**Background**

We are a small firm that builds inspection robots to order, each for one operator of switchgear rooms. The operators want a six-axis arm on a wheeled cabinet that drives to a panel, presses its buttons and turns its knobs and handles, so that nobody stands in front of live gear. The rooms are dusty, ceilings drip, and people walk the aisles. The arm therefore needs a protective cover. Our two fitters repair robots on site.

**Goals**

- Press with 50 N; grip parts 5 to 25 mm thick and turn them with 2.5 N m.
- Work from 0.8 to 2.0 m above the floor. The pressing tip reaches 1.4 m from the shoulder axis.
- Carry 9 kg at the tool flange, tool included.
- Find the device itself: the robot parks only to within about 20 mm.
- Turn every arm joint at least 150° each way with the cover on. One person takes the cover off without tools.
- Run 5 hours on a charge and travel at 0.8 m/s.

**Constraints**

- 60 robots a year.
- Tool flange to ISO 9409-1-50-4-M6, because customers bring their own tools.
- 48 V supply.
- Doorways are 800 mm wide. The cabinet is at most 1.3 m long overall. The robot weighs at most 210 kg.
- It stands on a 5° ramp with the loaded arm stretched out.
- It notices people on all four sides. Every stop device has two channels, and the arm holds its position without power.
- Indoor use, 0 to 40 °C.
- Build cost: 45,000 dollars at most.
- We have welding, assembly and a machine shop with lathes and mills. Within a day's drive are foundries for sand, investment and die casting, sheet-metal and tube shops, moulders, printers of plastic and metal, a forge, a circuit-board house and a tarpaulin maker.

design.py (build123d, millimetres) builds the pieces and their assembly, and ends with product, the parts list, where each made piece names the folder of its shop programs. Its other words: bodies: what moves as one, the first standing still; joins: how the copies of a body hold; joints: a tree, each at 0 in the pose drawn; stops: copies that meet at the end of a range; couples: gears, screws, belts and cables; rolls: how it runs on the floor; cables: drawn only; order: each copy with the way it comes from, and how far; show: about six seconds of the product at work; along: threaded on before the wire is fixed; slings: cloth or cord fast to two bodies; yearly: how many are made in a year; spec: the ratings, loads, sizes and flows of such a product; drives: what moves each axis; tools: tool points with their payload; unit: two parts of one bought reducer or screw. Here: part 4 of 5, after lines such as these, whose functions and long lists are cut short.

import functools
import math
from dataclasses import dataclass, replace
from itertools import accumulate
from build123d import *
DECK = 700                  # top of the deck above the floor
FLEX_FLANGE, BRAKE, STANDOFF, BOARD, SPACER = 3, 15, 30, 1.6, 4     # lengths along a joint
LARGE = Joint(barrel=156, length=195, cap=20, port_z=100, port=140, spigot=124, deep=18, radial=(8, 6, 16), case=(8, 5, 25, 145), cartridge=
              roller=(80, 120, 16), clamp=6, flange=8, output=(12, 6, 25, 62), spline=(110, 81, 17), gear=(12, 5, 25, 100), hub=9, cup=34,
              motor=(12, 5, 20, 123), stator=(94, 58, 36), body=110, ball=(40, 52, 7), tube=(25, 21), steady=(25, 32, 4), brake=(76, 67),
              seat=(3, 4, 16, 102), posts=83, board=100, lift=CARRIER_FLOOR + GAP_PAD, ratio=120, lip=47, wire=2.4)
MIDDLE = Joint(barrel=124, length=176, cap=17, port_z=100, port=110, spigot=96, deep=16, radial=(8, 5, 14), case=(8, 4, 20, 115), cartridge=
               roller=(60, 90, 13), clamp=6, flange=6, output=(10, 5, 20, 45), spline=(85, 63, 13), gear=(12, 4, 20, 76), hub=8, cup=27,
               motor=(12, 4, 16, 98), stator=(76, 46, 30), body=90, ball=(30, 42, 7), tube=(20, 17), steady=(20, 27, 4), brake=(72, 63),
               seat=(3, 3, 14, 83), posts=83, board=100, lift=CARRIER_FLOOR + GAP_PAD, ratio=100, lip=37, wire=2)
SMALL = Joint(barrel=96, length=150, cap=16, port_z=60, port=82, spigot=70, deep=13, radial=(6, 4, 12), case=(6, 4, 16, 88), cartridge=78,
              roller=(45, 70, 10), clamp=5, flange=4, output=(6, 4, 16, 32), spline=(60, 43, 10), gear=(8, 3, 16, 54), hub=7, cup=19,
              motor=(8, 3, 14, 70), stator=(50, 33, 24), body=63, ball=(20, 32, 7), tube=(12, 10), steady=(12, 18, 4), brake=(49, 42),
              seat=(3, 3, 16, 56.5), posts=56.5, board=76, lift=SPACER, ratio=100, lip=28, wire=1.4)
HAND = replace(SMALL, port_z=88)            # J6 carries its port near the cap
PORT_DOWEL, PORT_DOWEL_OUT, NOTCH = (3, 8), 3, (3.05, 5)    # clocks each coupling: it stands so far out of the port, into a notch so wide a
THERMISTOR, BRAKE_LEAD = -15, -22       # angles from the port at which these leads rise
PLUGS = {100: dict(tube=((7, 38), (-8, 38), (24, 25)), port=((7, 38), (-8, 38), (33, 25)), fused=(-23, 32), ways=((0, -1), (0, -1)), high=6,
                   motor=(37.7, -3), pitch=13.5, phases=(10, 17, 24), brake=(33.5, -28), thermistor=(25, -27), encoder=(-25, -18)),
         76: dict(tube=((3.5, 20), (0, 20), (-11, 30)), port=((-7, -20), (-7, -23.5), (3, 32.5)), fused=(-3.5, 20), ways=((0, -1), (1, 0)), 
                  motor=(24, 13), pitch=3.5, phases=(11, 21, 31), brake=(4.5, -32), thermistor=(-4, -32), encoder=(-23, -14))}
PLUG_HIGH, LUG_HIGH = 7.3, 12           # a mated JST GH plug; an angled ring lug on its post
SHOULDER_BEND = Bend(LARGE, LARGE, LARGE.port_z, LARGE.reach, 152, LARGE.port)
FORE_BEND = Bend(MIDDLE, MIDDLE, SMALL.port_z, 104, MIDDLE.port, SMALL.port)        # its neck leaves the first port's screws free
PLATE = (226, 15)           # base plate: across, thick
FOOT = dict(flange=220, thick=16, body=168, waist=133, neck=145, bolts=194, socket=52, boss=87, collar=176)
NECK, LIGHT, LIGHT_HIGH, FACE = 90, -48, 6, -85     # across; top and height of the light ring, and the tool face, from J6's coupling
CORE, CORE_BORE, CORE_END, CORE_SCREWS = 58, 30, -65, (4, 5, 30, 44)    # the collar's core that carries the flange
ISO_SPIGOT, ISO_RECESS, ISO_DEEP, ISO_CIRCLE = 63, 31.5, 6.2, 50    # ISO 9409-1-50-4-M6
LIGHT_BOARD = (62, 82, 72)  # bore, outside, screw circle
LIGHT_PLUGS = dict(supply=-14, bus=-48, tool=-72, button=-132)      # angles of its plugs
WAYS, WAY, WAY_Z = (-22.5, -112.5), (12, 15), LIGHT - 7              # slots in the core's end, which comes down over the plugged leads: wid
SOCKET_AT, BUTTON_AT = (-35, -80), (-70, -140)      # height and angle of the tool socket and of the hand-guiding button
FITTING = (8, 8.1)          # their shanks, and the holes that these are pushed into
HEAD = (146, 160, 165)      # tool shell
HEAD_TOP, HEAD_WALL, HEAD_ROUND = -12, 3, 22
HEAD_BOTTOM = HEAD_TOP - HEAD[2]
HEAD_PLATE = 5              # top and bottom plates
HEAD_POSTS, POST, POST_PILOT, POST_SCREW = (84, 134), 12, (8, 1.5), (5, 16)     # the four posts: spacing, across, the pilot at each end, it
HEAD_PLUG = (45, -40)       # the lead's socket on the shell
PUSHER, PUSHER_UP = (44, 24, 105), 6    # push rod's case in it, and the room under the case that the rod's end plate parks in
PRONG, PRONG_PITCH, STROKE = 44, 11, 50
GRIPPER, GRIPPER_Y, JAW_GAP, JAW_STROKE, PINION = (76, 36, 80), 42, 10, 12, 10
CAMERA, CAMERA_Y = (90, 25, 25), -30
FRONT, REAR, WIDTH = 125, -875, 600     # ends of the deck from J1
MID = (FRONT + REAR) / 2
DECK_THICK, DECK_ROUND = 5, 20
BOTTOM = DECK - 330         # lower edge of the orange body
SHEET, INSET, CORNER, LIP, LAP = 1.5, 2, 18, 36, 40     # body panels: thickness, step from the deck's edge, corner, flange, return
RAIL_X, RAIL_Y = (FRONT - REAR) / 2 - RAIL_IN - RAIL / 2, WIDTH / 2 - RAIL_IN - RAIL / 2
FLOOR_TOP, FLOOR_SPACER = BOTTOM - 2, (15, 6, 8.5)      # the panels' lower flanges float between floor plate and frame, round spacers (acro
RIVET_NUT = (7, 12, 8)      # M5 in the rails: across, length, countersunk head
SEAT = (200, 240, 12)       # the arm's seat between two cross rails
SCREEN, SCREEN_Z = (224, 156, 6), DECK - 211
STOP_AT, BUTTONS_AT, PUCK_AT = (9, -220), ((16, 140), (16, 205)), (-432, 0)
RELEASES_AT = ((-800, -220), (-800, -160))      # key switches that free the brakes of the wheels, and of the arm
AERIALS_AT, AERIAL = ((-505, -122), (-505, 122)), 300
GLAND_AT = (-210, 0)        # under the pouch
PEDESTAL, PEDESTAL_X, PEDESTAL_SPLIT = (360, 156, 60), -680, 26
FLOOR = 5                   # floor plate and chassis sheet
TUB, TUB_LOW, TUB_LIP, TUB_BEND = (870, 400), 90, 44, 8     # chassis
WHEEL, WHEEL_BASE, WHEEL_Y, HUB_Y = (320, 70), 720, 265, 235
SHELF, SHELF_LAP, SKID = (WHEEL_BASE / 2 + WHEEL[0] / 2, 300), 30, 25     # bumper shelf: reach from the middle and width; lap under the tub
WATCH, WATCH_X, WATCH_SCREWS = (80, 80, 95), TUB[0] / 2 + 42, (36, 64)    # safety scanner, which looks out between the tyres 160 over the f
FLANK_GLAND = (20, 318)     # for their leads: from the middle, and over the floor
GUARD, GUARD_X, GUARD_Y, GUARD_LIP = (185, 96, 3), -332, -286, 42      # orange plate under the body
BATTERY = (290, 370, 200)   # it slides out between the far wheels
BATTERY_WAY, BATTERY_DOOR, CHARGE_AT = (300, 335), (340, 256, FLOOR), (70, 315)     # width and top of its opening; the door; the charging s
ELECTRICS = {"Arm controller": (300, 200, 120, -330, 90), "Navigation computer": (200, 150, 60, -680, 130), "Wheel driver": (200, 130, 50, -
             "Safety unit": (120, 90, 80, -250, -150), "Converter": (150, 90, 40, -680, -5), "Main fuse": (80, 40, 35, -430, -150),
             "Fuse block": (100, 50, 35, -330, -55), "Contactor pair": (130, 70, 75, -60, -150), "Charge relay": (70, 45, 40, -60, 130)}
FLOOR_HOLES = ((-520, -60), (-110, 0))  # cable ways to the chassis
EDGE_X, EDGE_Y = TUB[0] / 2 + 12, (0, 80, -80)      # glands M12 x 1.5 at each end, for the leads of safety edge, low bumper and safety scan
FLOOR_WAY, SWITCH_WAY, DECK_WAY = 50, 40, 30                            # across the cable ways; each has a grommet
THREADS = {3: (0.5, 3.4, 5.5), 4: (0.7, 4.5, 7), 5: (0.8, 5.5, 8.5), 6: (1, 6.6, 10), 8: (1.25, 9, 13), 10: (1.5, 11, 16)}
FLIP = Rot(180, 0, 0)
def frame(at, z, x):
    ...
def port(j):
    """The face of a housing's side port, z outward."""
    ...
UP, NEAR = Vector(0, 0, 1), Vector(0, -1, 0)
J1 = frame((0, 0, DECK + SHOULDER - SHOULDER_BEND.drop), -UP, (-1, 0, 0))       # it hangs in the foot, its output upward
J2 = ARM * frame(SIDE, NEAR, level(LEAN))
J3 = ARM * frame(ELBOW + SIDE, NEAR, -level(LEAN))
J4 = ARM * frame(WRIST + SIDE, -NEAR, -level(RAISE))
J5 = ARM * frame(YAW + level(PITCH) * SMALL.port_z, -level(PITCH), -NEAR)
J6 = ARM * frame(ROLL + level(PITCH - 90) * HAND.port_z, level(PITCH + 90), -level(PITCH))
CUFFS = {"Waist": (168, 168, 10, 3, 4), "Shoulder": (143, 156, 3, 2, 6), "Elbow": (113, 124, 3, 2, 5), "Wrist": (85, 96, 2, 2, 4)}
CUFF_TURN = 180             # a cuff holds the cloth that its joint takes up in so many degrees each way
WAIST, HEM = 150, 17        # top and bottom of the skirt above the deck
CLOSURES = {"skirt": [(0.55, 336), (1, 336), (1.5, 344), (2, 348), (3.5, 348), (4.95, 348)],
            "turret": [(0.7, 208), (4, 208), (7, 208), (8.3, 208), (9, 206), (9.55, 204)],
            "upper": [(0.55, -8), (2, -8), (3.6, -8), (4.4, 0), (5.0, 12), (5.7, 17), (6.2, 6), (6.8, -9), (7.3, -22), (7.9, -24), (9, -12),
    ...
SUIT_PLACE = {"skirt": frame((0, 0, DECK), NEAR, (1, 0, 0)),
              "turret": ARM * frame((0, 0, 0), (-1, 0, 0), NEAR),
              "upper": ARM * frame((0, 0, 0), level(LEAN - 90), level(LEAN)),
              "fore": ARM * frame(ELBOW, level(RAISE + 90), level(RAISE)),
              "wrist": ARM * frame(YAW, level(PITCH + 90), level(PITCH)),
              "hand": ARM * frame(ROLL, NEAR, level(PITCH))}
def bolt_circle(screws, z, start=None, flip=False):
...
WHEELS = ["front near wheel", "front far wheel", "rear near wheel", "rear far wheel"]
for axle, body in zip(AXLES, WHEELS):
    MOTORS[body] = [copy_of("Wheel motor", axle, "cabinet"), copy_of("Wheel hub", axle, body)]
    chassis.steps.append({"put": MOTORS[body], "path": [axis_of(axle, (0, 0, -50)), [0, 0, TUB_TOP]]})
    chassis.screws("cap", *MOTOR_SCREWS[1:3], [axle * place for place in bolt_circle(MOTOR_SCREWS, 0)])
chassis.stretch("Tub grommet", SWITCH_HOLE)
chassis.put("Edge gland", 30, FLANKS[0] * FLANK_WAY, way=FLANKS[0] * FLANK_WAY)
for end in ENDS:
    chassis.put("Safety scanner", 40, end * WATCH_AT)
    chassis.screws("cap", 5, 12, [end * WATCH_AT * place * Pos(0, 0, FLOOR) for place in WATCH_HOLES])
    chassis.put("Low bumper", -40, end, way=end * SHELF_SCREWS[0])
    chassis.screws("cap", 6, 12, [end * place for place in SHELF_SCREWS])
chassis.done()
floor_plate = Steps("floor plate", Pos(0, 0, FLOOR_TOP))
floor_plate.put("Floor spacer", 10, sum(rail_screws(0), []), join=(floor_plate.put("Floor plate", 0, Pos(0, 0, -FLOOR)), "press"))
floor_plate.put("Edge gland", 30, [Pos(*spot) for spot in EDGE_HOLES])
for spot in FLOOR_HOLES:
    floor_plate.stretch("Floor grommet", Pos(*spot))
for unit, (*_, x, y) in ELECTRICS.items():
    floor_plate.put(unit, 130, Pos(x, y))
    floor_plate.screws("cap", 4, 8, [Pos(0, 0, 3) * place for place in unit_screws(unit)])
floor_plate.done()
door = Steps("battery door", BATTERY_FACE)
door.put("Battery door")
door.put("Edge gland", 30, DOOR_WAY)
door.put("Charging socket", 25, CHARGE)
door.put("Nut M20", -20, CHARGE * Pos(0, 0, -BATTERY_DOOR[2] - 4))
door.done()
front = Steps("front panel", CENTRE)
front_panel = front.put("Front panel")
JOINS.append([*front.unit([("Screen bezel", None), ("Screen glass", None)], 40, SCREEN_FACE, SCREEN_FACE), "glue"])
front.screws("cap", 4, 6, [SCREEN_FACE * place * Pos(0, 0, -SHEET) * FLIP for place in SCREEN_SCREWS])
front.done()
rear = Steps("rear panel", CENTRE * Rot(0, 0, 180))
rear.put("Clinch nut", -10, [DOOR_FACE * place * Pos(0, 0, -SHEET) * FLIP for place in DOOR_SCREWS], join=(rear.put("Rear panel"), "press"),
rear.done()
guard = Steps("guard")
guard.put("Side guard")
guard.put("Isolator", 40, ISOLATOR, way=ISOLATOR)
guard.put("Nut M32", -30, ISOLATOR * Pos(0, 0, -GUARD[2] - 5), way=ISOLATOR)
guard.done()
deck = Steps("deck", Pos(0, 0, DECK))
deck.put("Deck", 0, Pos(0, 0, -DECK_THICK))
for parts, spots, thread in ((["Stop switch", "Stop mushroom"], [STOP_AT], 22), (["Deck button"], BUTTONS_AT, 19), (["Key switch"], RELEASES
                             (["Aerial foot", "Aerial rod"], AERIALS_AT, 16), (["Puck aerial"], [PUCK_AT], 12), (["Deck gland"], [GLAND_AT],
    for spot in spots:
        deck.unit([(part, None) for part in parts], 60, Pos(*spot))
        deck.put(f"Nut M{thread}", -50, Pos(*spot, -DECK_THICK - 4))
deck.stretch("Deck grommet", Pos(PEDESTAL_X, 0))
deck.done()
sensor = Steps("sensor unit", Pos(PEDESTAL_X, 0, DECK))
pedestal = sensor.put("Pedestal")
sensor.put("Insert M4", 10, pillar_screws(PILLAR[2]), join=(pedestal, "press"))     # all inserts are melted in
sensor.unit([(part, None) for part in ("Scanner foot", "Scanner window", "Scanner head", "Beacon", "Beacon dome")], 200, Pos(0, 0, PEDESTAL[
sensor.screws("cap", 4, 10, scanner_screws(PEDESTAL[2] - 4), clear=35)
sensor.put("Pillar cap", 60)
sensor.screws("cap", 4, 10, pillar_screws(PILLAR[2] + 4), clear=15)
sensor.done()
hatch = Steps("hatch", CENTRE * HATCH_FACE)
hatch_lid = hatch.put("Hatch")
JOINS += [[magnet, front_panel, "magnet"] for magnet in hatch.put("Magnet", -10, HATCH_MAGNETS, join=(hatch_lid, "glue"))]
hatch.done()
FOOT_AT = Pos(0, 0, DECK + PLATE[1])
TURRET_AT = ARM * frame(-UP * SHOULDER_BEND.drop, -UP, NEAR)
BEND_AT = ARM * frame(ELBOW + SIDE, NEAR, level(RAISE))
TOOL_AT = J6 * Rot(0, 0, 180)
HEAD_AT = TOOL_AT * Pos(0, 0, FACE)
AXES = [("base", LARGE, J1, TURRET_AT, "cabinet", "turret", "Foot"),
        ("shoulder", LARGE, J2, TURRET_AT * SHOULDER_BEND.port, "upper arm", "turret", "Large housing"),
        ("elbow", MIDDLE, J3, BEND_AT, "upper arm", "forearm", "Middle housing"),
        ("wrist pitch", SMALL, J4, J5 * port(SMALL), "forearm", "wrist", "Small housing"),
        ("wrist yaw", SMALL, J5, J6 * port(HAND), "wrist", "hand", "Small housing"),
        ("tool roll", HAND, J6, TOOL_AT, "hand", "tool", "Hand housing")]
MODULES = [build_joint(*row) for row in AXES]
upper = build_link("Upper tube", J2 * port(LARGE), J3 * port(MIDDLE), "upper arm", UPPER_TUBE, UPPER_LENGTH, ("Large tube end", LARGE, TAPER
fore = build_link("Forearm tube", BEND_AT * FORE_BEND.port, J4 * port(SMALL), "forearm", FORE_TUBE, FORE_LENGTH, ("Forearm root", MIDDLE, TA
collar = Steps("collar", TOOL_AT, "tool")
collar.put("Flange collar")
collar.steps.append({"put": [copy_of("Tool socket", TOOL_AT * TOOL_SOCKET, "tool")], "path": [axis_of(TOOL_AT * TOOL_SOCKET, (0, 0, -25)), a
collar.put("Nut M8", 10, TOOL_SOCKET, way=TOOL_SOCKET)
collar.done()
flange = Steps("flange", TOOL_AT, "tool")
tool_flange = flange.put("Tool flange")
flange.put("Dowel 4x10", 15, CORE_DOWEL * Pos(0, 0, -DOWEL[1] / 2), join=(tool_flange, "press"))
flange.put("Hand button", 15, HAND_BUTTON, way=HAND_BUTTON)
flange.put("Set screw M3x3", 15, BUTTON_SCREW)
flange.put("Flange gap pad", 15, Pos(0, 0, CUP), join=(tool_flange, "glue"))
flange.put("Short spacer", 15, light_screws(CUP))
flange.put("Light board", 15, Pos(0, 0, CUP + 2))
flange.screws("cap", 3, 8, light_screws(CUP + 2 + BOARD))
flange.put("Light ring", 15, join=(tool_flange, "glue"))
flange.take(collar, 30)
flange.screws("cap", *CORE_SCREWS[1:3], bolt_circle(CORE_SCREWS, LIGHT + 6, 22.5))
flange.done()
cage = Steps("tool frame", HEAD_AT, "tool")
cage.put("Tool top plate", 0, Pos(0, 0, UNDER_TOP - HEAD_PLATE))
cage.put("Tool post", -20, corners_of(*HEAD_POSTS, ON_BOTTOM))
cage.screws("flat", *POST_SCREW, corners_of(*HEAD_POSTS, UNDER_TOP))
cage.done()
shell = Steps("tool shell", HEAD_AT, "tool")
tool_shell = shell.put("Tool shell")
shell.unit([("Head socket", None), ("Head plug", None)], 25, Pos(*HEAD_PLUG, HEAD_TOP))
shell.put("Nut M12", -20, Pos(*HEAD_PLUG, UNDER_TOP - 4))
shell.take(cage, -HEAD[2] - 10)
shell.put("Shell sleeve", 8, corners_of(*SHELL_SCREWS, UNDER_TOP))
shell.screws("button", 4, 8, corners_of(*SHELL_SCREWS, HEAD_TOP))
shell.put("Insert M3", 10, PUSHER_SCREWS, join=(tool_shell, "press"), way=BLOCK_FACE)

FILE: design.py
MOTORS["push"] = shell.unit([("Push rod case", None), ("Push rod", "push rod")], 20, way=BLOCK_FACE)
shell.screws("cap", 3, 30, [place * Pos(0, 0, PUSHER[1]) for place in PUSHER_SCREWS])
shell.put("Side block", 40, way=BLOCK_FACE)
shell.screws("button", 3, 6, [place * Pos(0, 0, -2.5) for place in BLOCK_SCREWS])
shell.put("Push tip", -15, Pos(0, ROD_Y, HEAD_BOTTOM - PRONG), "push rod", (MOTORS["push"][1], "glue"))      # thread locker
shell.done()

inside = Steps("tool bottom", HEAD_AT, "tool")
inside.put("Tool bottom plate", 0, Pos(0, 0, HEAD_BOTTOM))
JAW_AT = HEAD_AT * Pos(0, GRIPPER_Y, ON_BOTTOM)
MOTORS["grip"] = [copy_of("Gripper case", HEAD_AT, "tool"), copy_of("Gripper pinion", JAW_AT, "pinion")]
RACKS = {body: copy_of("Gripper jaw", HEAD_AT * jaw, body) for jaw, body in zip(JAWS, ("first jaw", "second jaw"))}
inside.step(MOTORS["grip"] + list(RACKS.values()), 40)
inside.put("Camera", 20)
inside.screws("button", 4, 10, GRIPPER_SCREWS + CAMERA_SCREWS)
for jaw, body in zip(JAWS, RACKS):
    finger = Steps(body + " finger", HEAD_AT * jaw, body)
    finger.put("Finger strip", -10, join=(finger.put("Finger"), "glue"), way=FINGER_SCREWS[0])
    finger.done()
    inside.take(finger, -30)
    inside.screws("cap", 3, 12, [jaw * place for place in FINGER_SCREWS], body)
inside.done()

# ---------------------------------------------------------------- the robot, from the floor up
ALONG_X = frame((0, 0, 0), (1, 0, 0), (0, 1, 0))
ROBOT.steps.append({"put": ["@frame"]})
ROBOT.take(front, FRONT - REAR, ALONG_X)
ROBOT.take(rear, REAR - FRONT, ALONG_X)
ROBOT.take(floor_plate, -150)
ROBOT.screws("cap", 5, 25, [place * FLIP for place in rail_screws(TUB_TOP)[0]])
ROBOT.put("Bumper", -60, [end * Pos(RAIL_X, 0, TUB_TOP) for end in ENDS])
ROBOT.screws("cap", 5, 30, [place * FLIP for place in rail_screws(TUB_TOP - 4)[1]])
ROBOT.take(chassis, -50)
for place in tub_screws(FLOOR_TOP):      # those under the arm's seat come in sideways
    ROBOT.steps.append({"put": [copy_of("Lock nut M8", place, "cabinet")], "path": [[0, 0, 150], [MID - place.position.X, 0, 0], [0, 0, DECK - BOTTOM]]})
ROBOT.screws("cap", 8, 25, [place * FLIP for place in tub_screws(TUB_TOP - FLOOR)])
ROBOT.take(guard, -60)
ROBOT.screws("cap", 4, 8, [place * FLIP for place in guard_screws(TUB_TOP - GUARD[2])])
TYRES = []
for axle, body in zip(AXLES, WHEELS):
    TYRES.append([body, ROBOT.put("Wheel", 80, axle, body, way=axle)])
    ROBOT.screws("cap", *WHEEL_SCREWS[1:3], [axle * place for place in bolt_circle(WHEEL_SCREWS, HUB_FACE + 8)], body)
ROBOT.put("Battery", WIDTH, Pos(MID, 0, TUB_LOW + FLOOR), way=BATTERY_FACE)
ROBOT.screws("cap", 6, 12, [place * FLIP for place in BATTERY_SCREWS])
ROBOT.take(door, 60, BATTERY_FACE)
ROBOT.screws("cap", 5, 10, [BATTERY_FACE * Pos(0, 0, BATTERY_DOOR[2]) * place for place in BATTERY_DOOR_SCREWS])
for side, at in zip(("near", "far"), FLANKS):
    flank = Steps(side + " scanner", at)
    flank.put("Scanner bracket")
    flank.put("Safety scanner", 40, FLANK_WATCH)
    flank.screws("cap", 5, 12, [FLANK_WATCH * place * Pos(0, 0, FLOOR) for place in WATCH_HOLES])
    ROBOT.take(flank, 60, at * FLANK_WAY)
    ROBOT.screws("cap", 5, 10, [at * place * Pos(0, 0, FLOOR) for place in FLANK_SCREWS])
ROBOT.take(deck, 80)
ROBOT.screws("flat", 5, 20, sum(rail_screws(DECK), []))
ROBOT.put("Pedestal tray", 40, sensor.at)
ROBOT.take(sensor, 60)
ROBOT.screws("cap", 4, 40, [sensor.at * place for place in pedestal_screws(PEDESTAL_SPLIT + 6)])
ROBOT.take(hatch, 50, hatch.at)
ROBOT.put("Service door", 30, rear.at * DOOR_FACE, way=rear.at * DOOR_FACE)
ROBOT.screws("button", 4, 6, [rear.at * DOOR_FACE * Pos(0, 0, SHEET) * place for place in DOOR_SCREWS])
for pin, place in zip(("Dowel 8x40", "Diamond pin"), foot_dowels(DECK - DECK_THICK - SEAT[2])):
    ROBOT.put(pin, 25, place, join=(arm_seat, "press"))
ROBOT.put("Base plate", 30, Pos(0, 0, DECK))
ROBOT.take(MODULES[0], 40)
ROBOT.screws("cap", 10, 50, foot_bolts(DECK + PLATE[1] + FOOT["thick"]))
ROBOT.put("Supply socket", 30, FOOT_AT * FOOT_SOCKET, way=FOOT_AT * FOOT_SOCKET)
shoulder_bend, forearm_bend = Steps("shoulder bend", TURRET_AT, "turret"), Steps("forearm bend", BEND_AT, "forearm")
shoulder_bend.put("Shoulder bend")
FORE_ROOT = BEND_AT * FORE_BEND.port        # the forearm is screwed into its bend on the bench, where the upper arm isn't in the driver's way
forearm_bend.put("Dowel 3x8", 10, FORE_BEND.port * port_dowel(MIDDLE, PORT_DOWEL_OUT - PORT_DOWEL[1]), join=(forearm_bend.put("Forearm bend"), "press"), way=FORE_BEND.port)
forearm_bend.take(fore, 40, FORE_BEND.port)
couple(forearm_bend, MIDDLE, FORE_BEND.port, "forearm")
# each group, the port at which it meets what stands, the way it comes from, and the body and the casting that own the port
CHAIN = [(shoulder_bend, LARGE, TURRET_AT, -1, "turret", "Shoulder bend-1"),
         (MODULES[1], LARGE, TURRET_AT * SHOULDER_BEND.port, 1, "turret", "Shoulder bend-1"),
         (upper, LARGE, J2 * port(LARGE), 1, "upper arm", "Large housing-1"),
         (MODULES[2], MIDDLE, J3 * port(MIDDLE), -1, "upper arm", "Middle housing-1"),
         (forearm_bend, MIDDLE, BEND_AT, -1, "forearm", "Forearm bend-1"),
         (MODULES[3], SMALL, J4 * port(SMALL), -1, "forearm", "Small housing-1"),
         (MODULES[4], SMALL, J5 * port(SMALL), -1, "wrist", "Small housing-2"),
         (MODULES[5], SMALL, J6 * port(HAND), -1, "hand", "Hand housing-1"),
         (flange, SMALL, TOOL_AT, -1, "tool", "Flange collar-1")]
BANDS = []

for k, (group, j, face, side, body, owner) in enumerate(CHAIN):
    holder = group if side < 0 else CHAIN[k - 1][0]     # the port's dowel is pressed in on the bench
    holder.put("Dowel 3x8", 10, holder.at.inverse() * face * port_dowel(j, PORT_DOWEL_OUT - PORT_DOWEL[1]), body, (owner, "press"), holder.at.inverse() * face)
    ROBOT.take(group, side * 40, face)
    couple(ROBOT, j, face, body)
    BANDS.append(ROBOT.stretch(SIZE[j] + " band", face, body, (owner, "clamp")))     # it holds by its own stretch
BANDS.insert(5, ROBOT.stretch("Middle band", FORE_ROOT, "forearm", ("Forearm bend-1", "clamp")))
for _, j, at, _, body, _, _ in AXES[1:]:
    ROBOT.put(SIZE[j] + " cap", 30, at, body, way=at)
    ROBOT.screws("cap", 3, 10, [at * place for place in cap_screws(j, j.back + 4)], body, 40)

neck = Steps("tool neck", HEAD_AT, "tool")
neck.put("Dowel 6x24", 25, Pos(0, ISO_CIRCLE / 2, UNDER_TOP - 4), join=(neck.put("Tool neck"), "press"))
ROBOT.take(neck, -20, HEAD_AT)
ROBOT.take(shell, -30, HEAD_AT)
ROBOT.screws("cap", 6, 30, [HEAD_AT * place for place in iso_screws(UNDER_TOP - HEAD_PLATE, True)], "tool")
ROBOT.take(inside, -100, HEAD_AT)
ROBOT.screws("flat", *POST_SCREW, [HEAD_AT * place * FLIP for place in corners_of(*HEAD_POSTS, HEAD_BOTTOM)], "tool")

# ---------------------------------------------------------------- the suit: two sewn panels a section
# Panels, closures and cuffs are sewn into one sleeve on the bench. Open along its closures, it is wrapped round the arm with all axes at zero and pressed shut.
# It is fastened at the foot and at the wrist; between them the cuffs' elastic edges keep each joint's slack at that joint.
SECTIONS = {"skirt": ("Skirt", "cabinet", "Foot-1"), "turret": ("Turret hood", "turret", BANDS[1]), "upper": ("Upper sleeve", "upper arm", "Large clamp ring-2"),
            "fore": ("Forearm sleeve", "forearm", BANDS[4]), "wrist": ("Wrist sleeve", "wrist", BANDS[7]), "hand": ("Wrist cover", "hand", "Hand housing-1")}
PANELS, SLINGS = {}, []
for section, (title, body, grip) in SECTIONS.items():
    PANELS[section] = [copy_of(f"{title} {half}", SUIT_PLACE[section], body) for half in ("first panel", "second panel")]
    ROBOT.steps += [{"put": [panel], "in_place": "opened"} for panel in PANELS[section]]
    JOINS += [[*PANELS[section], "sew"]] + [[panel, grip, "clamp"] for panel in PANELS[section]]
for section, marks in CLOSURES.items():
    ROBOT.stretch(section.capitalize() + " closure", SUIT_PLACE[section], SECTIONS[section][1], (PANELS[section][marks[len(marks) // 2][1] % 360 > 180], "sew"))
for size, section, other, at in (("Waist", "skirt", "turret", Pos(0, 0, DECK + WAIST)), ("Shoulder", "turret", "upper", J2 * Pos(0, 0, -1)), ("Elbow", "fore", "upper", J3 * Pos(0, 0, -1)),
                                 ("Wrist", "wrist", "fore", J4 * Pos(0, 0, -1)), ("Wrist", "hand", "wrist", J5 * Pos(0, 0, -1))):
    band = ROBOT.stretch(size + " cuff", at, SECTIONS[section][1])
    JOINS += [[band, panel, "sew"] for panel in PANELS[section]]
    SLINGS.append([band, SECTIONS[section][1], SECTIONS[other][1]])     # its second edge is sewn to the other section


# ================================================================ cables
# In the arm run two single power wires, a CAN pair and an Ethernet pair, which twist along each cable tube.
# A joint's own tails are threaded from the coupling, with their ferrules, ring lugs or GH plugs ahead, all of which pass the 9 mm liner.
# They end in keyed in-line plugs in the hollow of the coupling, so that a joint is unplugged there; those plugs are not drawn
def lead(body, at, *marks):
    """Points of a cable in a frame, each (point, direction)."""
    return [[body, vector((at * Pos(*point)).position), axis_of(at, Vector(way).normalized())] for point, way in marks]


def back(points):
    return [[body, point, [-c for c in way]] for body, point, way in reversed(points)]


def cable(across, finish, *parts):
    CABLES.append({"d": across, "finish": finish, "through": sum(parts, [])})


OUT, IN, DOWN = (1, 0, 0), (-1, 0, 0), (0, 0, -1)
STRANDS = ("red rubber", "black rubber", "yellow rubber", "blue rubber")    # plus, minus, CAN, Ethernet
LANES = ((1, 2), (-1, 2), (-1.4, -1.4), (1.4, -1.4))                        # where they lie in a wrist's cable tube
BEND = 3.3                                                                  # radius of their bends, in diameters


def arch(start, end, top, high, across, fall=0):
    """Up out of a plug on a drive board, so high, over, and down at another place, so much lower."""
    start, end = Vector(*start, top), Vector(*end, top)
    way, bend = (end - start).normalized(), min(BEND * across, (end - start).length / 2 - 0.05)
    first, last = start + UP * high, end + UP * (high - fall)
    return (start, UP), (first, UP), (first + (UP + way) * bend, way), (last + (UP - way) * bend, way), (last, DOWN)


def sideways(start, first, end, last, top, high, turn, across):
    """Level out of a terminal, so high over the board, and down at another place; the last bend ends at the height turn."""
    end, bend = Vector(*end, top + turn), BEND * across
    return ((Vector(*start, top + high), first), (end - Vector(last).normalized() * bend + UP * bend, last), (end, DOWN))


def lane(j, k):
    return [c * (1.55 if j.cooled else 1) for c in LANES[k]]


def down_tube(axis, k):
    _, j, at, _, fixed, turning, _ = AXES[axis]
    return lead(fixed, at, ((*lane(j, k), j.track - 10), DOWN)) + lead(turning, at, ((*lane(j, k), j.race - 4), DOWN))


def out_of_port(axis, k, across):
    """Past the board's flat, along the motor and out of the port; in J1 to the supply socket."""
    _, j, at, _, fixed, _, _ = AXES[axis]
    (dx, y), bend = lane(j, k), BEND * across
    x, z = j.rise + dx - 0.8, (j.port_z if axis else (J1.inverse() * FOOT_AT * FOOT_SOCKET).position.Z) + dx
    x = x if axis else FOOT["boss"] - 16 - bend
    return (x, y), lead(fixed, at, ((x, y, z + bend), DOWN), ((x + bend, y, z), OUT))


def via_tube(axis, k, across, fused=False):
    """From a drive board down the cable tube to the coupling."""
    _, j, at, _, fixed, _, _ = AXES[axis]
    plugs, top, end = PLUGS[j.board], j.drive + BOARD, lane(j, k)
    start = plugs["fused"] if fused and k == 0 else plugs["tube"][k]
    marks = arch(start, end, top, PLUG_HIGH, across) if k == 2 else sideways(start, plugs["ways"][0], end, Vector(end) - Vector(start), top, plugs["high"], 2, across)
    return lead(fixed, at, *marks) + down_tube(axis, k)


def via_port(axis, k, across):
    """From a drive board to the port."""
    _, j, at, _, fixed, _, _ = AXES[axis]
    plugs, top, (end, rest) = PLUGS[j.board], j.drive + BOARD, out_of_port(axis, k, across)
    marks = arch(plugs["port"][k], end, top, PLUG_HIGH, across, 5) if k == 2 else sideways(plugs["port"][k], plugs["ways"][1], end, OUT, top, plugs["high"], 0, across)
    return lead(fixed, at, *marks) + rest


def past_board(axis):
    """The Ethernet pair, from the port over the drive board and down the cable tube."""
    _, j, at, _, fixed, _, _ = AXES[axis]
    start, rest = out_of_port(axis, 3, 2.6)
    return back(rest) + lead(fixed, at, *arch(start, lane(j, 3), j.drive, 4, 2.6)[1:]) + down_tube(axis, 3)


def via_bend(b, at, body, k, radius):
    x, y = lane(b.second, k)
    return lead(body, at, ((x, y, radius - b.drop + x), DOWN), ((radius + x, y, x - b.drop), OUT))


def in_flange(angle, *marks):
    """Points (radius, z, direction) in one plane through the flange's axis."""
    return lead("tool", TOOL_AT * Rot(0, 0, angle), *[((radius, 0, z), way) for radius, z, way in marks])


# Supply rails
#   48 V: LiFePO4 battery of 15 cells (54.8 V full), 60 Ah, 100 A peak, with a fuse on its terminal > isolator > main fuse 80 A > fuse block. From there:
#     63 A > two contactors in series > arm controller (40 A, 60 A peak; its resistor takes the braking energy) and wheel driver (4 x 15 A).
#     25 A > charge relay > charging socket, 20 A, which is dead until a plug is in; the relay reports the plug, and the safety unit then bars travel.
#     10 A > converter. All is below 60 V and isolated from the frame; the charger is not part of the robot.
#   48 V arm bus: arm controller (fuse 40 A) > supply socket > J1 to J3 in 4 mm2 > fuse 15 A on J3's board > J4 to J6 in 1 mm2 > fuse 2 A on J6's board > light board in 0.35 mm2.
#     Each drive board runs its motor (J1, J2 30 A; J3 21 A; wrist 7 A rms at peak), measures the three phase currents, reads both encoders at 3.3 V,
#     and derates on its own thermistor and the motor's. It frees its brake with 0.3 A (wrist 0.12 A) for 0.1 s, then holds it at a third: 1.6 W (wrist 0.6 W).
#   CAN: arm controller > drive boards > light board, with 120 ohms at both ends > push rod and gripper. Ethernet: computer > arm controller > tool socket > camera.
#   24 V, 10 A, which stays on through every stop: converter > safety unit, logic of arm controller and wheel driver, and computer > scanner, beacon, screen, aerials.
#   24 V, 3 A: light board > status light, hand-guiding button, and fuse 2.5 A > plug (4 A) > tool socket (3 A), each with two contacts and 2 x 0.14 mm2 a pole
#     > push rod, gripper and camera, which take 1.8 A together and 2.4 A at peak; that is 1.4 A on the 48 V side.
# Stop circuit
#   Stop button, safety scanners, low bumpers and safety edges have two channels each to the safety unit. It has arm and wheels brake under power,
#     and after 0.5 s opens both contactors, whose mirror contacts it checks; all brakes close without power.
#   Deck buttons: reset goes to the safety unit, which then precharges and closes the contactors; start goes to the arm controller.
#     The precharge limiter bridges the second contactor only, so that nothing feeds the drives round both.
#   Brake release: two key switches that spring back and share one key, so that arm and wheels are never free together. Each has two channels,
#     which the safety unit compares, and acts only after a stop; a stuck contact frees nothing and bars the reset.
#     The wheels' key feeds only their brakes' coils; the windings stay shorted, so that the robot can be pushed but only creeps on a ramp.
#     The arm's key gives the bus 1 A through two safe outputs in series. Only the joint chosen on the screen is freed, and sinks slowly against its shorted winding.
#   Travel: only with the arm folded over the deck (safe output of the arm controller). At 1 m/s the scanners keep 0.8 m clear, and it stops in 0.35 m.
#     Nearer than that, and turning on the spot, no corner moves over 0.25 m/s; it then stops in 28 mm, within the 40 that a low bumper gives.
#   Fields: the four scanners' fields overlap at the corners. It turns only with 0.3 m clear all round its sweep, and the arm stops when someone comes within its reach.
#     Only the leading field is ever muted, while it creeps straight up to a panel behind its bumper.
for k, finish in enumerate(STRANDS[:3]):
    thick, thin, last = (2.6, 2.6, 2.6) if k == 2 else (3, 1.8, 1.3)
    cable(thick, finish, via_port(0, k, thick))
    cable(thick, finish, via_tube(0, k, thick), via_bend(SHOULDER_BEND, TURRET_AT, "turret", k, 50), back(via_tube(1, k, thick)))
    cable(thick, finish, via_port(1, k, thick), back(via_port(2, k, thick)))
    cable(thin, finish, via_tube(2, k, thin, True), via_bend(FORE_BEND, BEND_AT, "forearm", k, 35), back(via_port(3, k, thin)))
    cable(thin, finish, via_tube(3, k, thin), back(via_port(4, k, thin)))
    cable(thin, finish, via_tube(4, k, thin), back(via_port(5, k, thin)))
    side = (2.8, 1.2, -1.8)[k]
    cable(last, finish, via_tube(5, k, last, True), lead("tool", TOOL_AT * Rot(0, 0, WAYS[0]), ((2, side, WAY_Z + 11), DOWN), ((13, side, WAY_Z), OUT), ((CORE / 2 - 1, side, WAY_Z), OUT)),
          in_flange(WAYS[0] - 16, (CORE / 2 + 9, WAY_Z, (0.2, -1, 0))) + in_flange(LIGHT_PLUGS["bus"], (CORE / 2 + 9, WAY_Z, (-0.2, -1, 0))) if k == 2 else in_flange(LIGHT_PLUGS["supply"] - 2.5 * k, (LIGHT_BOARD[2] / 2, WAY_Z, (1, 0.3, 0))))
cable(2.6, STRANDS[3], past_board(0), via_bend(SHOULDER_BEND, TURRET_AT, "turret", 3, 50), back(past_board(1)), past_board(2), via_bend(FORE_BEND, BEND_AT, "forearm", 3, 35),
      past_board(3), past_board(4), past_board(5), in_flange(SOCKET_AT[1], (6, SOCKET_AT[0] + 14, DOWN), (19, SOCKET_AT[0] + 1.5, OUT), (COLLAR_BORE / 2 - 3.5, SOCKET_AT[0] + 1.5, OUT)))
cable(3, "black rubber", in_flange(SOCKET_AT[1], (COLLAR_BORE / 2 - 3.5, SOCKET_AT[0] - 1.5, IN), (14, SOCKET_AT[0] - 1.5, IN)), in_flange((SOCKET_AT[1] + WAYS[1]) / 2, (4.5, LIGHT + 2, DOWN)),
      in_flange(WAYS[1], (14, WAY_Z, OUT), (CORE / 2 - 1, WAY_Z, OUT)), in_flange(WAYS[1] + 15, (LIGHT_BOARD[2] / 2, WAY_Z, (0, 1, 0))),
      in_flange(LIGHT_PLUGS["tool"], (LIGHT_BOARD[2] / 2, WAY_Z, (0, 1, 0))))
cable(1, "white rubber", in_flange(BUTTON_AT[1], (NECK / 2 - 8, BUTTON_AT[0], IN), (CORE / 2 + 2, CORE_END, UP), (CORE / 2 + 1.2, CUP + 3, UP), (CORE / 2 + 1.2, WAY_Z, UP)),
      in_flange((BUTTON_AT[1] + LIGHT_PLUGS["button"]) / 2, (CORE / 2 + 4, WAY_Z + 4, (1, 1, 0))), in_flange(LIGHT_PLUGS["button"], (LIGHT_BOARD[2] / 2, WAY_Z + 1, DOWN)))
for _, j, at, _, body, _, _ in AXES:
    top, plugs, winding = j.drive + BOARD, PLUGS[j.board], (j.stator[0] / 2 - 3, j.tail - 6)
    phases = [(j.wire, turn, winding, (plugs["motor"][0], plugs["motor"][1] + (k - 1) * plugs["pitch"]), LUG_HIGH * j.cooled) for k, turn in enumerate(plugs["phases"])]
    for across, turn, (start, z), plug, high in (*phases, (1.4, THERMISTOR, winding, plugs["thermistor"], PLUG_HIGH), (2, BRAKE_LEAD, (j.brake[0] / 2, j.rest + 8), plugs["brake"], PLUG_HIGH)):
        c, s = math.cos(math.radians(turn)), math.sin(math.radians(turn))
        rise, clear = (j.rise * c, j.rise * s), j.body / 2 + 0.5
        marks = arch(plug, rise, top, high, across) if high else sideways(plug, Vector(rise) - Vector(plug), rise, Vector(rise) - Vector(plug), top, plugs["high"], plugs["high"] - BEND * across, across)
        cable(across, "black rubber", lead(body, at * Rot(0, 0, turn), ((start, 0, z), OUT), ((clear, 0, z), OUT), ((clear + BEND * across, 0, z + BEND * across), UP), ((j.rise, 0, j.reader), UP)),
              back(lead(body, at, *marks)))
    cable(1.5, "white rubber", lead(body, at, *[((*plugs["encoder"], z), (0, 0, 1)) for z in (j.reader + BOARD, j.drive)]))
PLUG_TOP = (*HEAD_PLUG, HEAD_TOP + 46)
cable(5, "black rubber", lead("tool", TOOL_AT * TOOL_SOCKET, ((0, 0, 5), (0, 0, 1)), ((0, 16, 21), (0, 1, 0))), lead("tool", HEAD_AT, (PLUG_TOP, (0, 0, -1))))
UNDER_PLUG = ((*HEAD_PLUG, HEAD_TOP - 14), (0, 0, -1))
cable(3, "black rubber", lead("tool", HEAD_AT, UNDER_PLUG, ((0, GRIPPER_Y, ON_BOTTOM + GRIPPER[2]), (0, 0, -1))))
cable(3, "black rubber", lead("tool", HEAD_AT, UNDER_PLUG, ((20, CAMERA_Y, ON_BOTTOM + CAMERA[2]), (0, 0, -1))))
cable(3, "black rubber", lead("tool", HEAD_AT, UNDER_PLUG, ((0, 16 - HEAD[1] / 2, HEAD_BOTTOM + PUSHER[2] - 15), (0, -1, 0)), ((0, -HEAD[1] / 2, HEAD_BOTTOM + PUSHER[2] - 15), (0, -1, 0))))


def on_unit(name, dx=0, dy=0):
    """A terminal on top of one of the electrics, with the cable leaving it upward."""
    *_, high, x, y = ELECTRICS[name]
    return lead("cabinet", WORLD, ((x + dx, y + dy, FLOOR_TOP + high), (0, 0, 1)))


def marks_at(*marks):
    return lead("cabinet", WORLD, *marks)


def through_floor(k, dx, dy):
    x, y = FLOOR_HOLES[k]
    return marks_at(((x + dx, y + dy, BOTTOM + 20), (0, 0, -1)), ((x + dx, y + dy, TUB_TOP - 4), (0, 0, -1)))


def arched(across, finish, first, last, high=60):
    """From one terminal over to another."""
    a, b = Vector(first[0][1]), Vector(last[0][1])
    apex = (a + b) / 2
    cable(across, finish, first, marks_at(((apex.X, apex.Y, max(a.Z, b.Z) + high), (b.X - a.X, b.Y - a.Y, 0))), back(last))


SWITCH_X, SWITCH_Z, CELLS = ISOLATOR.position.X, ISOLATOR.position.Z, TUB_LOW + FLOOR + BATTERY[2]
TERMINAL_Y = BATTERY[1] / 2 - 25    # the battery is unplugged just behind its door
cable(8, "black rubber", on_unit("Charge relay", -20), marks_at(((-90, 65, BOTTOM + 95), (-0.2, -1, 0))), through_floor(1, 10, 0),
      marks_at(((-150, 30, CHARGE_AT[1]), (-1, 0.5, 0))), back(lead("cabinet", BATTERY_FACE * CHARGE, ((0, 0, -16), DOWN))))
cable(8, "red rubber", marks_at(((MID, TERMINAL_Y, CELLS), UP), ((MID, TERMINAL_Y - 30, CELLS + 30), NEAR), ((SWITCH_X + 6, -140, SWITCH_Z + 5), NEAR),
                                ((SWITCH_X + 6, GUARD_Y + 30, SWITCH_Z), NEAR)))
cable(8, "red rubber", on_unit("Main fuse", -25), marks_at(((-490, -105, BOTTOM + 85), (-1, 1, 0))), through_floor(0, 10, -10),
      marks_at(((-470, -90, SWITCH_Z + 8), (1, -0.4, 0)), ((SWITCH_X - 6, -185, SWITCH_Z), NEAR), ((SWITCH_X - 6, GUARD_Y + 30, SWITCH_Z), NEAR)))
cable(8, "black rubber", on_unit("Fuse block", -40, 10), marks_at(((-440, -48, BOTTOM + 100), IN)), through_floor(0, 10, 10),
      marks_at(((-500, -15, CELLS + 30), (0.3, 1, 0)), ((MID - 40, TERMINAL_Y - 30, CELLS + 30), -NEAR), ((MID - 40, TERMINAL_Y, CELLS), DOWN)))
arched(8, "red rubber", on_unit("Main fuse", 25), on_unit("Fuse block", -25, -12))
arched(12, "black rubber", on_unit("Fuse block", 35, -12), on_unit("Contactor pair", -45, 20))
arched(8, "black rubber", on_unit("Fuse block", 35, 12), on_unit("Charge relay", 20), 150)
arched(6, "black rubber", on_unit("Fuse block", -10, 12), on_unit("Converter", 60), 110)
arched(12, "black rubber", on_unit("Contactor pair", 45, 20), on_unit("Arm controller", 80, -80))
arched(12, "black rubber", on_unit("Contactor pair", 45, -20), on_unit("Wheel driver", 70, -45), 110)
arched(5, "yellow rubber", on_unit("Safety unit", 45, -30), on_unit("Contactor pair", 0, -20))
for k, (unit, x, y) in enumerate((("Safety unit", -50, 30), ("Arm controller", -120, -70), ("Wheel driver", 60, 45))):
    arched(4, "black rubber", on_unit("Converter", 35 - 20 * k, 20), on_unit(unit, x, y), 90)
for k, (unit, x, y) in enumerate((("Arm controller", 20, -70), ("Wheel driver", 85, 0), ("Charge relay", 0, 0))):
    arched(4, "yellow rubber", on_unit("Safety unit", 15 * k - 30, 30), on_unit(unit, x, y), 120)
arched(5, "black rubber", on_unit("Converter", -60, -20), on_unit("Navigation computer", -60, -40))
arched(5, "blue rubber", on_unit("Navigation computer", 80), on_unit("Arm controller", -120))
arched(5, "blue rubber", on_unit("Navigation computer", 0, -55), on_unit("Wheel driver", 0, 45))
for k, axle in enumerate(AXLES):
    x, side, way = axle.position.X, math.copysign(1, axle.position.Y), int(k < 2)
    hole_x, hole_y = FLOOR_HOLES[way]
    start = on_unit("Wheel driver", 30 * k - 60, 20 * side)
    cable(6, "orange rubber", start, marks_at(((hole_x - 80, -30 + 8 * side, BOTTOM + 140), (1, 0.2, 0))), through_floor(way, -10, 9 * side),
          marks_at(*([] if way else [((-610, 30 * side, TUB_TOP - 45), (-1, 0, 0))]), ((x, side * 90, WHEEL[0] / 2 + 40), DOWN)))
cable(9, "black rubber", on_unit("Arm controller", 120, -60), marks_at(((*GLAND_AT, DECK - 30), UP), ((*GLAND_AT, DECK + 24), UP), ((GLAND_AT[0] + 36, 0, DECK + PLATE[1] + FOOT["socket"]), (1, 0, 0)),
                                                                     ((-FOOT["boss"] - 70, 0, DECK + PLATE[1] + FOOT["socket"]), (1, 0, 0))))
cable(5, "yellow rubber", on_unit("Safety unit", 40, 20), marks_at(((*STOP_AT, DECK - 45), UP)))
EDGE_Z, WATCH_Z, FOAM_Z = TUB_TOP - 20, TUB_LOW + 35, TUB_LOW + 5
for at, end in zip(ENDS, (1, -1)):
    for k, (y, tail) in enumerate(zip(EDGE_Y, ([((EDGE_X + 16, EDGE_Y[0], EDGE_Z), OUT), ((FRONT - MID, EDGE_Y[0], EDGE_Z), OUT)],
                                               [((EDGE_X, EDGE_Y[1], FOAM_Z + 30), DOWN), ((EDGE_X + 30, EDGE_Y[1], FOAM_Z), OUT), ((SHELF[0], EDGE_Y[1], FOAM_Z), OUT)],
                                               [((EDGE_X, EDGE_Y[2], WATCH_Z + 40), DOWN), ((EDGE_X, -WATCH[1] / 2, WATCH_Z), -NEAR)]))):
        cable(4, "yellow rubber", on_unit("Safety unit", 20 * end, 10 - 12 * k), marks_at((((MID + end * EDGE_X + ELECTRICS["Safety unit"][3]) / 2, -110 + end * y / 8, BOTTOM + 230), (end, 0.2, 0))),
              lead("cabinet", at, ((EDGE_X, y, BOTTOM + 30), DOWN), ((EDGE_X, y, TUB_TOP - 4), DOWN), *tail))
for at, side in zip(FLANKS, (-1, 1)):       # the far one has a plug behind the door
    y, z, inward = -FLANK_GLAND[0], FLANK_GLAND[1] - TUB_LOW, (0, 1, 0)
    cable(4, "yellow rubber", on_unit("Safety unit", -35, 8 * side), marks_at(((-410, -95 + 6 * side, BOTTOM + 170), (-1, 0.3, 0))), through_floor(0, -1, 17 * side),
          lead("cabinet", at, ((-45, y, z), OUT), ((24, y, z), OUT), ((46, y - 8, z - 40), DOWN), ((FLANK_WATCH.position.X - 20, -WATCH[1] / 2 - 20, 60), DOWN),
               ((FLANK_WATCH.position.X - 20, -WATCH[1] / 2, WATCH_Z - TUB_LOW), inward)))
for terminal, spot in zip((on_unit("Arm controller", 120, 20), on_unit("Safety unit", 52, 35), on_unit("Safety unit", -45, -30), on_unit("Safety unit", -45, -15)),
                          BUTTONS_AT + RELEASES_AT):     # start, reset, the two keys
    cable(4, "black rubber", terminal, marks_at(((*spot, DECK - 32), UP)))
for k, (spot, depth) in enumerate(((AERIALS_AT[0], 18), (AERIALS_AT[1], 18), (PUCK_AT, 14))):
    cable(4, "black rubber", on_unit("Navigation computer", 40, 25 * k - 25), marks_at(((*spot, DECK - depth), UP)))
cable(6, "black rubber", on_unit("Navigation computer", -20), marks_at(((PEDESTAL_X, 0, DECK - 30), UP), ((PEDESTAL_X, 0, DECK + PEDESTAL[2]), UP)))

cable(5, "black rubber", on_unit("Navigation computer", 80, 50), marks_at(((-400, 120, BOTTOM + 220), (1, 0, 0)), ((MID + PANEL_X - 28, 0, SCREEN_Z), (1, 0, 0))))


# ================================================================ pieces: material and finish of the made ones
MADE = {
    "Large housing": ("aluminium A356", "light grey paint"),
    "Large cap": ("PA12", "grey plastic"),
    "Large output ring": ("aluminium 7075-T6", "aluminium"),
    "Large output hub": ("aluminium 7075-T6", "aluminium"),
    "Large clamp ring": ("aluminium 6061-T6", "aluminium"),
    "Large bearing housing": ("aluminium 6061-T6", "aluminium"),
    "Large motor housing": ("aluminium 6061-T6", "aluminium"),
    "Large brake seat": ("aluminium 6061-T6", "aluminium"),
    "Large bearing retainer": ("stainless steel 304", "stainless steel"),
    "Large rotor shaft": ("alloy steel 42CrMo4", "blackened steel"),
    "Large cable tube": ("stainless steel 304", "stainless steel"),
    "Large encoder carrier": ("aluminium 6061-T6", "aluminium"),
    "Middle housing": ("aluminium A356", "light grey paint"),
    "Middle cap": ("PA12", "grey plastic"),
    "Middle output ring": ("aluminium 7075-T6", "aluminium"),
    "Middle output hub": ("aluminium 7075-T6", "aluminium"),
    "Middle clamp ring": ("aluminium 6061-T6", "aluminium"),
    "Middle bearing housing": ("aluminium 6061-T6", "aluminium"),
    "Middle motor housing": ("aluminium 6061-T6", "aluminium"),
    "Middle brake seat": ("aluminium 6061-T6", "aluminium"),
    "Middle bearing retainer": ("stainless steel 304", "stainless steel"),
    "Middle rotor shaft": ("alloy steel 42CrMo4", "blackened steel"),
    "Middle cable tube": ("stainless steel 304", "stainless steel"),
    "Middle encoder carrier": ("aluminium 6061-T6", "aluminium"),
    "Small housing": ("aluminium A356", "light grey paint"),
    "Small cap": ("PA12", "grey plastic"),
    "Small output ring": ("aluminium 7075-T6", "aluminium"),
    "Small output hub": ("aluminium 7075-T6", "aluminium"),
    "Small clamp ring": ("aluminium 6061-T6", "aluminium"),
    "Small bearing housing": ("aluminium 6061-T6", "aluminium"),
    "Small motor housing": ("aluminium 6061-T6", "aluminium"),
    "Small brake seat": ("aluminium 6061-T6", "aluminium"),
    "Small bearing retainer": ("stainless steel 304", "stainless steel"),
    "Small rotor shaft": ("alloy steel 42CrMo4", "blackened steel"),
    "Small cable tube": ("stainless steel 304", "stainless steel"),
    "Small encoder carrier": ("aluminium 6061-T6", "aluminium"),
    "Hand housing": ("aluminium A356", "light grey paint"),
    "Board carrier": ("aluminium 6061-T6", "aluminium"),
    "Large drive board": ("FR4", "green plastic"),
    "Small drive board": ("FR4", "green plastic"),
    "Base plate": ("aluminium 6061-T6", "aluminium"),
    "Foot": ("aluminium A356", "light grey paint"),
    "Shoulder bend": ("aluminium A356", "light grey paint"),
    "Forearm bend": ("aluminium A356", "light grey paint"),
    "Large tube end": ("aluminium 6061-T6", "aluminium"),
    "Middle tube end": ("aluminium 6061-T6", "aluminium"),
    "Forearm root": ("aluminium 6061-T6", "aluminium"),
    "Small tube end": ("aluminium 6061-T6", "aluminium"),
    "Upper tube": ("aluminium 6063-T6", "aluminium"),
    "Forearm tube": ("aluminium 6063-T6", "aluminium"),
    "Flange collar": ("aluminium 6061-T6", "aluminium"),
    "Light ring": ("acrylic", "#f6e9a8 plastic"),
    "Tool flange": ("aluminium 6061-T6", "aluminium"),
    "Light board": ("FR4", "green plastic"),
    "Tool neck": ("aluminium 6061-T6", "aluminium"),
    "Tool top plate": ("aluminium 5052-H32", "aluminium"),
    "Tool bottom plate": ("aluminium 5052-H32", "aluminium"),
    "Tool post": ("aluminium 6061-T6", "aluminium"),
    "Tool shell": ("PA12", "#666b6b paint"),
    "Side block": ("PA12", "#70777a paint"),
    "Push tip": ("stainless steel 303", "stainless steel"),
    "Finger": ("steel C45", "nickel"),
    "Deck": ("aluminium 5052-H32", "#2b2e36 paint"),
    "Front panel": ("steel DC01", "#e68a00 paint"),
    "Rear panel": ("steel DC01", "#e68a00 paint"),
    "Service door": ("steel DC01", "#e68a00 paint"),
    "Side rail": ("mild steel S235", "black paint"),
    "Cross rail": ("mild steel S235", "black paint"),
    "Seat rail": ("mild steel S235", "black paint"),
    "Post": ("mild steel S235", "black paint"),
    "Arm seat": ("mild steel S235", "black paint"),
    "Floor plate": ("aluminium 5052-H32", "black paint"),
    "Chassis tub": ("aluminium 5052-H32", "black paint"),
    "Tub end": ("aluminium 5052-H32", "black paint"),
    "Bumper shelf": ("aluminium 5052-H32", "black paint"),
    "Scanner bracket": ("aluminium 5052-H32", "black paint"),
    "Battery door": ("aluminium 5052-H32", "black paint"),
    "Side guard": ("steel DC01", "#e68a00 paint"),
    "Hatch": ("PA12", "#454846 plastic"),
    "Pedestal tray": ("PA12", "#5d6868 paint"),
    "Pedestal": ("PA12", "#5d6868 paint"),
    "Pillar cap": ("PA12", "#5d6868 paint"),
    "Skirt first panel": ("fabric", "#a3b0b4 fabric"),
    "Skirt second panel": ("fabric", "#a3b0b4 fabric"),
    "Turret hood first panel": ("fabric", "#a3b0b4 fabric"),
    "Turret hood second panel": ("fabric", "#a3b0b4 fabric"),
    "Upper sleeve first panel": ("fabric", "#a3b0b4 fabric"),
    "Upper sleeve second panel": ("fabric", "#a3b0b4 fabric"),
    "Forearm sleeve first panel": ("fabric", "#a3b0b4 fabric"),
    "Forearm sleeve second panel": ("fabric", "#a3b0b4 fabric"),
    "Wrist sleeve first panel": ("fabric", "#a3b0b4 fabric"),
    "Wrist sleeve second panel": ("fabric", "#a3b0b4 fabric"),
    "Wrist cover first panel": ("fabric", "#a3b0b4 fabric"),
    "Wrist cover second panel": ("fabric", "#a3b0b4 fabric"),
}


def bought(name, finish, material, grams, *threads):
    return {"bought": name, "finish": finish, "material": material, "grams": grams, **({"threads": list(threads)} if threads else {})}


def thread_at(at, size, length, male=False, pitch=None):
    """A thread that runs down the z of a place."""
    return {"male": male, "d": size, "pitch": pitch or THREADS[size][0], "from": vector(at.position), "to": vector((at * Pos(0, 0, -length)).position)}


def shank(size, length, pitch):
    return thread_at(WORLD, size, length, True, pitch)


STEEL, BLACK = "steel", "black plastic"
BOUGHT = {
    "Standoff": bought("hex standoff M3 x 30, male-female", "brass", "brass", 4, thread_at(WORLD, 3, 6, True), thread_at(Pos(0, 0, STANDOFF), 3, 8)),
    "Spacer": bought("spacer 3.2 x 5.5 x 4", "brass", "brass", 0.5),
    "Short spacer": bought("spacer 3.2 x 5.5 x 2", "brass", "brass", 0.3),
    "Gap pad": bought("thermal gap pad 2.5 mm, 3 W/m K, insulating, adhesive on one face, die-cut", "grey rubber", "silicone", 20),     # drawn as squeezed
    "Flange gap pad": bought("thermal gap pad 2.5 mm, 3 W/m K, extra soft, insulating, adhesive on one face, die-cut", "grey rubber", "silicone", 1.4),     # drawn as squeezed
    **{f"Dowel {size}": {"bought": f"ISO2338 {size}"} for size in ("3x8", "4x10", "4x16", "6x24", "8x40")},
    **{f"Set screw {size}": {"bought": f"ISO4026 {size}"} for size in ("M3x3", "M3x6")},
    "Diamond pin": bought("diamond locating pin 8 x 40, hardened", STEEL, STEEL, 12),
    "Lock nut M8": {"bought": "ISO7040 M8"}, "Clinch nut": {"bought": "CLINCH M4"}, "Edge gland": {"bought": "GLAND M12"},
    "Insert M3": {"bought": "INSERT M3x4"}, "Insert M4": {"bought": "INSERT M4x6"}, "Magnet": {"bought": "MAGNET 10x2"},
    "Rivet nut": bought("blind rivet nut M5, small countersunk head", "zinc steel", STEEL, 2, thread_at(Pos(0, 0, -5), 5, RIVET_NUT[1] - 5)),
    **{f"{where} grommet": bought(f"grommet for a {across} mm hole in 5 mm sheet, EPDM", "black rubber", "rubber EPDM", across // 6)
       for where, across in (("Floor", FLOOR_WAY), ("Tub", SWITCH_WAY), ("Deck", DECK_WAY))},
    "Charging socket": bought("charging socket M20 with its cap, 58 V 20 A", BLACK, "PA6", 40, shank(20, 16, 1.5)),
    "Tool socket": bought("M8 socket for rear mounting, 8 poles, 24 V 3 A on two contacts a pole, with its leads", "nickel", "brass", 9, thread_at(Pos(0, 0, 5), FITTING[0], 8, True, 0.5)),
    "Hand button": bought("hand-guiding push button 24 V in a plain 8 mm metal barrel, with lead and JST SH plug", BLACK, "aluminium", 6),
    "Shell sleeve": bought("spacer 4.3 x 6 x 3", "zinc steel", STEEL, 0.3),
    "Head socket": bought("M12 panel connector with its keyed plug, 24 V 4 A", "nickel", "brass", 20, shank(12, 14, 1)),
    "Head plug": bought("M12 panel connector with its keyed plug, 24 V 4 A", BLACK, "TPU", 10),
    "Push rod case": bought("guided linear actuator with servo motor, 24 V 20 W, 50 mm, 100 mm/s, 60 N, 100 N peak", "aluminium", "aluminium", 260, *[thread_at(at * Pos(0, 0, -5), 3, 5.5) for at in BLOCK_SCREWS]),
    "Push rod": bought("guided linear actuator with servo motor, 24 V 20 W, 50 mm, 100 mm/s, 60 N, 100 N peak", "chrome", STEEL, 80, thread_at(Pos(0, ROD_Y, HEAD_BOTTOM - PRONG), 4, 5, True)),
    "Gripper case": bought("servo gripper with rack and pinion, 24 V 20 W, 200 N", "black paint", "aluminium", 620, *[thread_at(at * Pos(0, 0, -HEAD_PLATE), 4, 8) for at in GRIPPER_SCREWS]),
    "Gripper jaw": bought("servo gripper with rack and pinion, 24 V 20 W, 200 N", STEEL, STEEL, 28),
    "Gripper pinion": bought("servo gripper with rack and pinion, 24 V 20 W, 200 N", STEEL, STEEL, 4),
    "Finger strip": bought("rubber strip 8 x 2, NBR 70 Shore A, cut 34 long", "black rubber", "rubber NBR", 0.7),
    "Camera": bought("stereo camera with Ethernet (100BASE-T1), 24 V 4 W", "aluminium", "aluminium", 90, *[thread_at(at * Pos(0, 0, -HEAD_PLATE), 4, 8) for at in CAMERA_SCREWS]),
    "Supply socket": bought("M23 hybrid socket with its keyed plug, 48 V, two 30 A contacts a pole, CAN and Ethernet", "nickel", "brass", 150, shank(20, 16, 1.5)),
    "Stop switch": bought("emergency stop button 22 mm, two channels, 24 V", "chrome", "stainless steel", 60, shank(22, 45, 1)),
    "Stop mushroom": bought("emergency stop button 22 mm, two channels, 24 V", "#e8402e plastic", "PC", 15),
    "Deck button": bought("metal push button 19 mm, 24 V", "chrome", "stainless steel", 25, shank(19, 32, 1)),
    "Key switch": bought("key switch 19 mm, 58 V 3 A, two channels, spring return, key free only when off", "chrome", "stainless steel", 40, shank(19, 32, 1)),
    "Aerial foot": bought("glass-fibre aerial 2.4 GHz on an N bulkhead socket", "nickel", "brass", 90, shank(16, 18, 1)),
    "Aerial rod": bought("glass-fibre aerial 2.4 GHz on an N bulkhead socket", "#9db2b8 plastic", "glass fibre", 70),
    "Puck aerial": bought("puck aerial 46 mm", BLACK, "ABS", 45, shank(12, 14, 1)),
    "Deck gland": bought("cable gland M20", BLACK, "PA6", 12, shank(20, 12, 1.5)),
    "Isolator": bought("battery isolator switch 48 V 150 A", BLACK, "PA6", 160, shank(32, 30, 1.5)),
    **{f"Nut M{size}": bought(f"panel nut M{size} x {pitch}", "nickel", "brass", grams, thread_at(Pos(0, 0, high), size, high, False, pitch))
       for size, pitch, high, grams in ((8, 0.5, 3, 1.4), (12, 1, 4, 4), (16, 1, 4, 5), (19, 1, 4, 6), (20, 1.5, 4, 6), (22, 1, 4, 7), (32, 1.5, 5, 10))},
    **{part: bought("3D laser scanner with beacon 24 V 12 W", finish, material, grams)
       for part, finish, material, grams in (("Scanner window", BLACK, "PC", 550), ("Scanner head", "#6b777a paint", "aluminium", 400), ("Beacon", "#2c4a6e plastic", "PC", 40),
                                             ("Beacon dome", "clear", "PC", 15))},
    "Scanner foot": bought("3D laser scanner with beacon 24 V 12 W", "#5d6868 paint", "aluminium", 350, *[thread_at(at, 4, 8) for at in scanner_screws(0)]),
    "Screen bezel": bought("touch panel 8 inch, 24 V 10 W", "#454846 paint", "aluminium", 700, *[thread_at(at * FLIP, 4, 5.5) for at in SCREEN_SCREWS]),
    "Screen glass": bought("touch panel 8 inch, 24 V 10 W", BLACK, "glass", 110),
    "Battery": bought("LiFePO4 battery 48 V 60 Ah, 15 cells, with protection board, thermistor, terminal fuse and plug", "blue paint", STEEL, 28000, *[thread_at(at, 6, 10) for at in BATTERY_NUTS]),
    "Arm controller": bought("arm controller 48 V 40 A, 60 A peak, with output fuse, braking resistor and safe outputs", "grey paint", STEEL, 4000),
    "Navigation computer": bought("fanless computer 24 V 40 W", "black paint", "aluminium", 1800),
    "Wheel driver": bought("four-channel servo driver 48 V 4 x 15 A", "aluminium", "aluminium", 1200),
    "Safety unit": bought("two-channel safety controller 24 V with monitored reset, speed monitor and delayed outputs", "yellow plastic", "PC", 450),
    "Contactor pair": bought("two contactors 48 V 100 A in series, with mirror contacts and a 3 A precharge limiter across the second", BLACK, "PA6", 950),
    "Fuse block": bought("fuse block 58 V with minus bar: 63 A, 25 A, 10 A", BLACK, "PA6", 180),
    "Charge relay": bought("charge relay 58 V 30 A with a contact that reports the plug", BLACK, "PA6", 110),
    "Safety scanner": bought("safety laser scanner 24 V 6 W, 5 m field, two channels", "yellow plastic", "PC", 500, *[thread_at(at, 5, 9) for at in WATCH_HOLES]),
    "Low bumper": bought("foam safety bumper 600 x 70 x 65 on an aluminium rail, two channels", "black rubber", "foam", 900,
                         *[thread_at(at * Pos(0, 0, -FLOOR), 6, 9) for at in SHELF_SCREWS]),
    "Floor spacer": bought("press-in spacer 5.5 x 15 x 6 with a knurled shank", "zinc steel", STEEL, 8),
    "Converter": bought("DC converter 48 V to 24 V 10 A", "aluminium", "aluminium", 600),
    "Main fuse": bought("fuse 80 A 58 V in its holder", BLACK, "PA6", 120),
    "Wheel motor": bought("planetary gear motor 48 V 200 W, 50:1, with brake and encoder", "black paint", STEEL, 3000, *[thread_at(at, 8, 16) for at in bolt_circle(MOTOR_SCREWS, -FLOOR)]),
    "Wheel hub": bought("planetary gear motor 48 V 200 W, 50:1, with brake and encoder", STEEL, STEEL, 700, *[thread_at(at, 8, 16) for at in bolt_circle(WHEEL_SCREWS, HUB_FACE)]),
    "Wheel": bought("wheel 320 x 70, solid tyre on a metal rim", "black rubber", "rubber", 3600),
    "Bumper": bought("safety edge 550 mm on an aluminium rail", "black rubber", "aluminium", 650),
    **{f"{name.capitalize()} closure": bought(f"hook-and-loop tape 16 mm, cut for the {name} section", "#a3b0b4 fabric" if name == "skirt" else "black fabric", "fabric", len(marks))
       for name, marks in CLOSURES.items()},
    **{f"{name} cuff": bought(f"gaiter of 0.1 mm coated nylon with two elastic edges and a hook-and-loop closure, {across} across, {math.radians(CUFF_TURN) * across / 2 + 20:.0f} long when drawn out",
                              "#a3b0b4 fabric", "fabric", round(across / 12)) for name, (_, across, *_) in CUFFS.items()},
}
